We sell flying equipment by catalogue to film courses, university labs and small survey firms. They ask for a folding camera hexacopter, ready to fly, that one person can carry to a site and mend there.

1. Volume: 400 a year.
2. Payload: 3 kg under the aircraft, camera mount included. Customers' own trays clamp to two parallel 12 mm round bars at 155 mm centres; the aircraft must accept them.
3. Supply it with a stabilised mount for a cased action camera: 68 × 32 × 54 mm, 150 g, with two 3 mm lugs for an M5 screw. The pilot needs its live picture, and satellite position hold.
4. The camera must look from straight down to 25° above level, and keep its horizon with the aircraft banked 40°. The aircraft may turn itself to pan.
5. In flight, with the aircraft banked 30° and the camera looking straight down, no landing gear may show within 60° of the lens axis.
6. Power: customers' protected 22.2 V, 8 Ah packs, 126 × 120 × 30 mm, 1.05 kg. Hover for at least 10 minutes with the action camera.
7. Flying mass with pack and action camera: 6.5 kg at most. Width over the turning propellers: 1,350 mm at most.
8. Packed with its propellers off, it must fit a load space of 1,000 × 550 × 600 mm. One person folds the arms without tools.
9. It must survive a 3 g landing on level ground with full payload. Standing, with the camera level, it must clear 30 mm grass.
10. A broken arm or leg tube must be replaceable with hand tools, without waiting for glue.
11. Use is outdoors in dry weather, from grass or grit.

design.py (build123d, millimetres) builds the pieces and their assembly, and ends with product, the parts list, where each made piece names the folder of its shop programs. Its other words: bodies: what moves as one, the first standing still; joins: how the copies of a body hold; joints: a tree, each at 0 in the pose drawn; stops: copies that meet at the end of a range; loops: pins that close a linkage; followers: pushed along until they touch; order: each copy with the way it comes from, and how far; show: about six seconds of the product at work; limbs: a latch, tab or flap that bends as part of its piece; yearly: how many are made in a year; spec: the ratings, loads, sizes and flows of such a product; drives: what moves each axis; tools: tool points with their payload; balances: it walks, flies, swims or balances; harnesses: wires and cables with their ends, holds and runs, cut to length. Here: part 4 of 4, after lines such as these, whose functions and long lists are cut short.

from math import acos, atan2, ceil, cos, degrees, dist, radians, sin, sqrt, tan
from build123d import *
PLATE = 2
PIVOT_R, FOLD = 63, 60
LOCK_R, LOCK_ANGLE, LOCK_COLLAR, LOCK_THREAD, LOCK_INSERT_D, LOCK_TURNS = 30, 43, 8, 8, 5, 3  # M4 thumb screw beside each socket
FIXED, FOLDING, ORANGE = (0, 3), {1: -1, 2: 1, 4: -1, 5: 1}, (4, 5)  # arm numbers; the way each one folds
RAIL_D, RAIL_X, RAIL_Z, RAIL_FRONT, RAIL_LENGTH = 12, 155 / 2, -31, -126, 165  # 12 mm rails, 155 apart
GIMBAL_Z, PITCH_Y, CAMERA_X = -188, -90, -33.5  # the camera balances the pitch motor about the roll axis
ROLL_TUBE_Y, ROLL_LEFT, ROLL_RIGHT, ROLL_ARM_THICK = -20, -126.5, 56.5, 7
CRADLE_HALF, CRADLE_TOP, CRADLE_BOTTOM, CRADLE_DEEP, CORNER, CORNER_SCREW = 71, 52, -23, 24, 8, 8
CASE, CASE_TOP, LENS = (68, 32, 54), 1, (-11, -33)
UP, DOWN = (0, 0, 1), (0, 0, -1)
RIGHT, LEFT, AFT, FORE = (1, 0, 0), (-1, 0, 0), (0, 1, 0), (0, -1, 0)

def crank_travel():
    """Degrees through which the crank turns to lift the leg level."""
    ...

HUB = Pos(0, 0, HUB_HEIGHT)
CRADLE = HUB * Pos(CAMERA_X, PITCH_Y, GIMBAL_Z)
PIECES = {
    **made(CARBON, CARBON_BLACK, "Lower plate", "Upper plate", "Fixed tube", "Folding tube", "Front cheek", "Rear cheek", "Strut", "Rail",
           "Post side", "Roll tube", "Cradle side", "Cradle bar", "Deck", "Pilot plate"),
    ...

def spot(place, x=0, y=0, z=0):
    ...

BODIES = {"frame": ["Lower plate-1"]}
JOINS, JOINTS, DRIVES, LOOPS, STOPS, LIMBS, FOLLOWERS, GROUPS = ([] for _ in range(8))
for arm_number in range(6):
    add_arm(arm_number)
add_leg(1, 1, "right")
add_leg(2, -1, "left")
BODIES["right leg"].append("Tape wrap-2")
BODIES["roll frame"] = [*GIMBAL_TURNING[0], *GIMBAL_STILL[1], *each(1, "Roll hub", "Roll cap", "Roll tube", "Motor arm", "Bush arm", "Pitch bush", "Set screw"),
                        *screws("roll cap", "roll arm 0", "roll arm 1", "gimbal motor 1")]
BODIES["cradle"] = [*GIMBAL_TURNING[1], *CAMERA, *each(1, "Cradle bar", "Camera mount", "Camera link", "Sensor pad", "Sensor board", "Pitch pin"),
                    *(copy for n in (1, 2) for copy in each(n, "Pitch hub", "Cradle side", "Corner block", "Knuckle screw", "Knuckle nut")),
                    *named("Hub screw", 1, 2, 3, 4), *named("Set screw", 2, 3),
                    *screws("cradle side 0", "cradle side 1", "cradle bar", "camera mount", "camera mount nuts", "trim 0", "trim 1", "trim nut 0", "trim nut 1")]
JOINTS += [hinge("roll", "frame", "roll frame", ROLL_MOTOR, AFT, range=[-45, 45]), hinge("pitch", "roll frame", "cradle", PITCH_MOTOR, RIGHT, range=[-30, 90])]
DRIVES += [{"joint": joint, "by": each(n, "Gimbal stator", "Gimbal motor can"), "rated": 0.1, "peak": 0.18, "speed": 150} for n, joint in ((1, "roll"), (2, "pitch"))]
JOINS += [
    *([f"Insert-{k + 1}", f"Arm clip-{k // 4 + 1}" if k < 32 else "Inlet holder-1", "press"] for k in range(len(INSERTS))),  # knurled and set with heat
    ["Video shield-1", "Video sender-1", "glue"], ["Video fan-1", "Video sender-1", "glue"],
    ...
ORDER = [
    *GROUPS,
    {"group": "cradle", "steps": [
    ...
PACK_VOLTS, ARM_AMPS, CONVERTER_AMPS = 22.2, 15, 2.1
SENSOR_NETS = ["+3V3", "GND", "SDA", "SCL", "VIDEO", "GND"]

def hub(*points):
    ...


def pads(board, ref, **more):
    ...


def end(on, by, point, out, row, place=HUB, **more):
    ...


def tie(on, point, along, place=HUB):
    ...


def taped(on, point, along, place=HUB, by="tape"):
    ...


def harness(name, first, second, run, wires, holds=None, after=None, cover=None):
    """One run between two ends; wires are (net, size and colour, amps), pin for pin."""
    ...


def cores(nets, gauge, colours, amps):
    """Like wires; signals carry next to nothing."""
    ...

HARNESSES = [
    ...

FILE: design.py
    harness("Sensor", pads("Gimbal", "J4"), pads("Sensor", "J1"),
            [100, *hub((6, -48, -68), (-12, -12, -64)), "post", 200, *hub((-35, 4, -106), (-80, 2, -112), (-103, -8, -140)), "tube", 50, "arm", 122, *hub((-139, -84, -165), (-133, -90, -126)), "bar", 87, *hub((-50, -96, -131))],
            cores(SENSOR_NETS, 28, "black black black black black black", 0.02),
            {"post": tie("Post side-2", (-13.5, 1, -86), DOWN), "tube": tie("Roll tube-1", (-97, ROLL_TUBE_Y, GIMBAL_Z + 7.5), LEFT),
             "arm": tie("Bush arm-1", (ROLL_LEFT + ROLL_ARM_THICK / 2, -50, GIMBAL_Z + 7.5), FORE),
             "bar": tie("Cradle bar-1", (-93, PITCH_Y - 2, GIMBAL_Z + CRADLE_TOP + PLATE + 1.5), RIGHT)}, after="@bush arm"),
    harness("Camera lead", pads("Sensor", "J2"), end("Camera case-1", "micro USB", (-CASE[0] / 2, 0, -15), LEFT, AFT, CRADLE),
            [105, *hub((0, -66, -150)), "tape", 95, *hub((-100, -74, -196))], cores(["VIDEO", "GND"], 28, "red black", 0.01),
            {"tape": taped("Case door-1", (0, CASE[1] / 2 + 2, -12), LEFT, CRADLE)}, after="Sensor board-1"),
]


# ---------------------------------------------------------------- product

def flying(turns, **moves):
    return {**{f"rotor {n}": 360 * turns for n in range(1, 7)}, **moves}


def gear(angle):
    return {"right crank": angle, "left crank": angle}


def folding(joint, angle, seconds):
    return {"move": {f"{joint} {i + 1}": angle for i in FOLDING}, "seconds": seconds}


product = {
    "name": "Folding camera hexacopter with gimbal",
    "yearly": 400,
    "pieces": PIECES,
    "bodies": BODIES,
    "joins": JOINS,
    "joints": JOINTS,
    "stops": STOPS,
    "loops": LOOPS,
    "limbs": LIMBS,
    "followers": FOLLOWERS,
    "drives": DRIVES,
    "tools": [{"on": "Rail-1", "at": spot(HUB, 0, 0, RAIL_Z), "payload_kg": 3}],  # both rails share it, and the gimbal is part of it
    "balances": True,  # it flies
    "harnesses": HARNESSES,
    "order": ORDER,
    "show": [
        {"move": flying(2), "seconds": 0.7, "steady": True},
        {"move": flying(9, **gear(crank_travel())), "seconds": 2.4, "steady": True},
        {"move": flying(12, pitch=90), "seconds": 1, "steady": True},
        {"move": flying(15, pitch=30, roll=30), "seconds": 1, "steady": True},
        {"move": flying(18, pitch=-20, roll=-30), "seconds": 1, "steady": True},
        {"move": flying(25, **gear(0), pitch=0, roll=0), "seconds": 2.4, "steady": True},
        # The arms are folded and spread with the legs down. For packing, the legs then lift just behind the folded front arms.
        folding("lock", 360 * LOCK_TURNS, 0.5), folding("fold", FOLD, 1.2), folding("fold", 0, 1.2), folding("lock", 0, 0.5),
    ],
    "spec": {"grams": 5700, "volts": PACK_VOLTS},
}
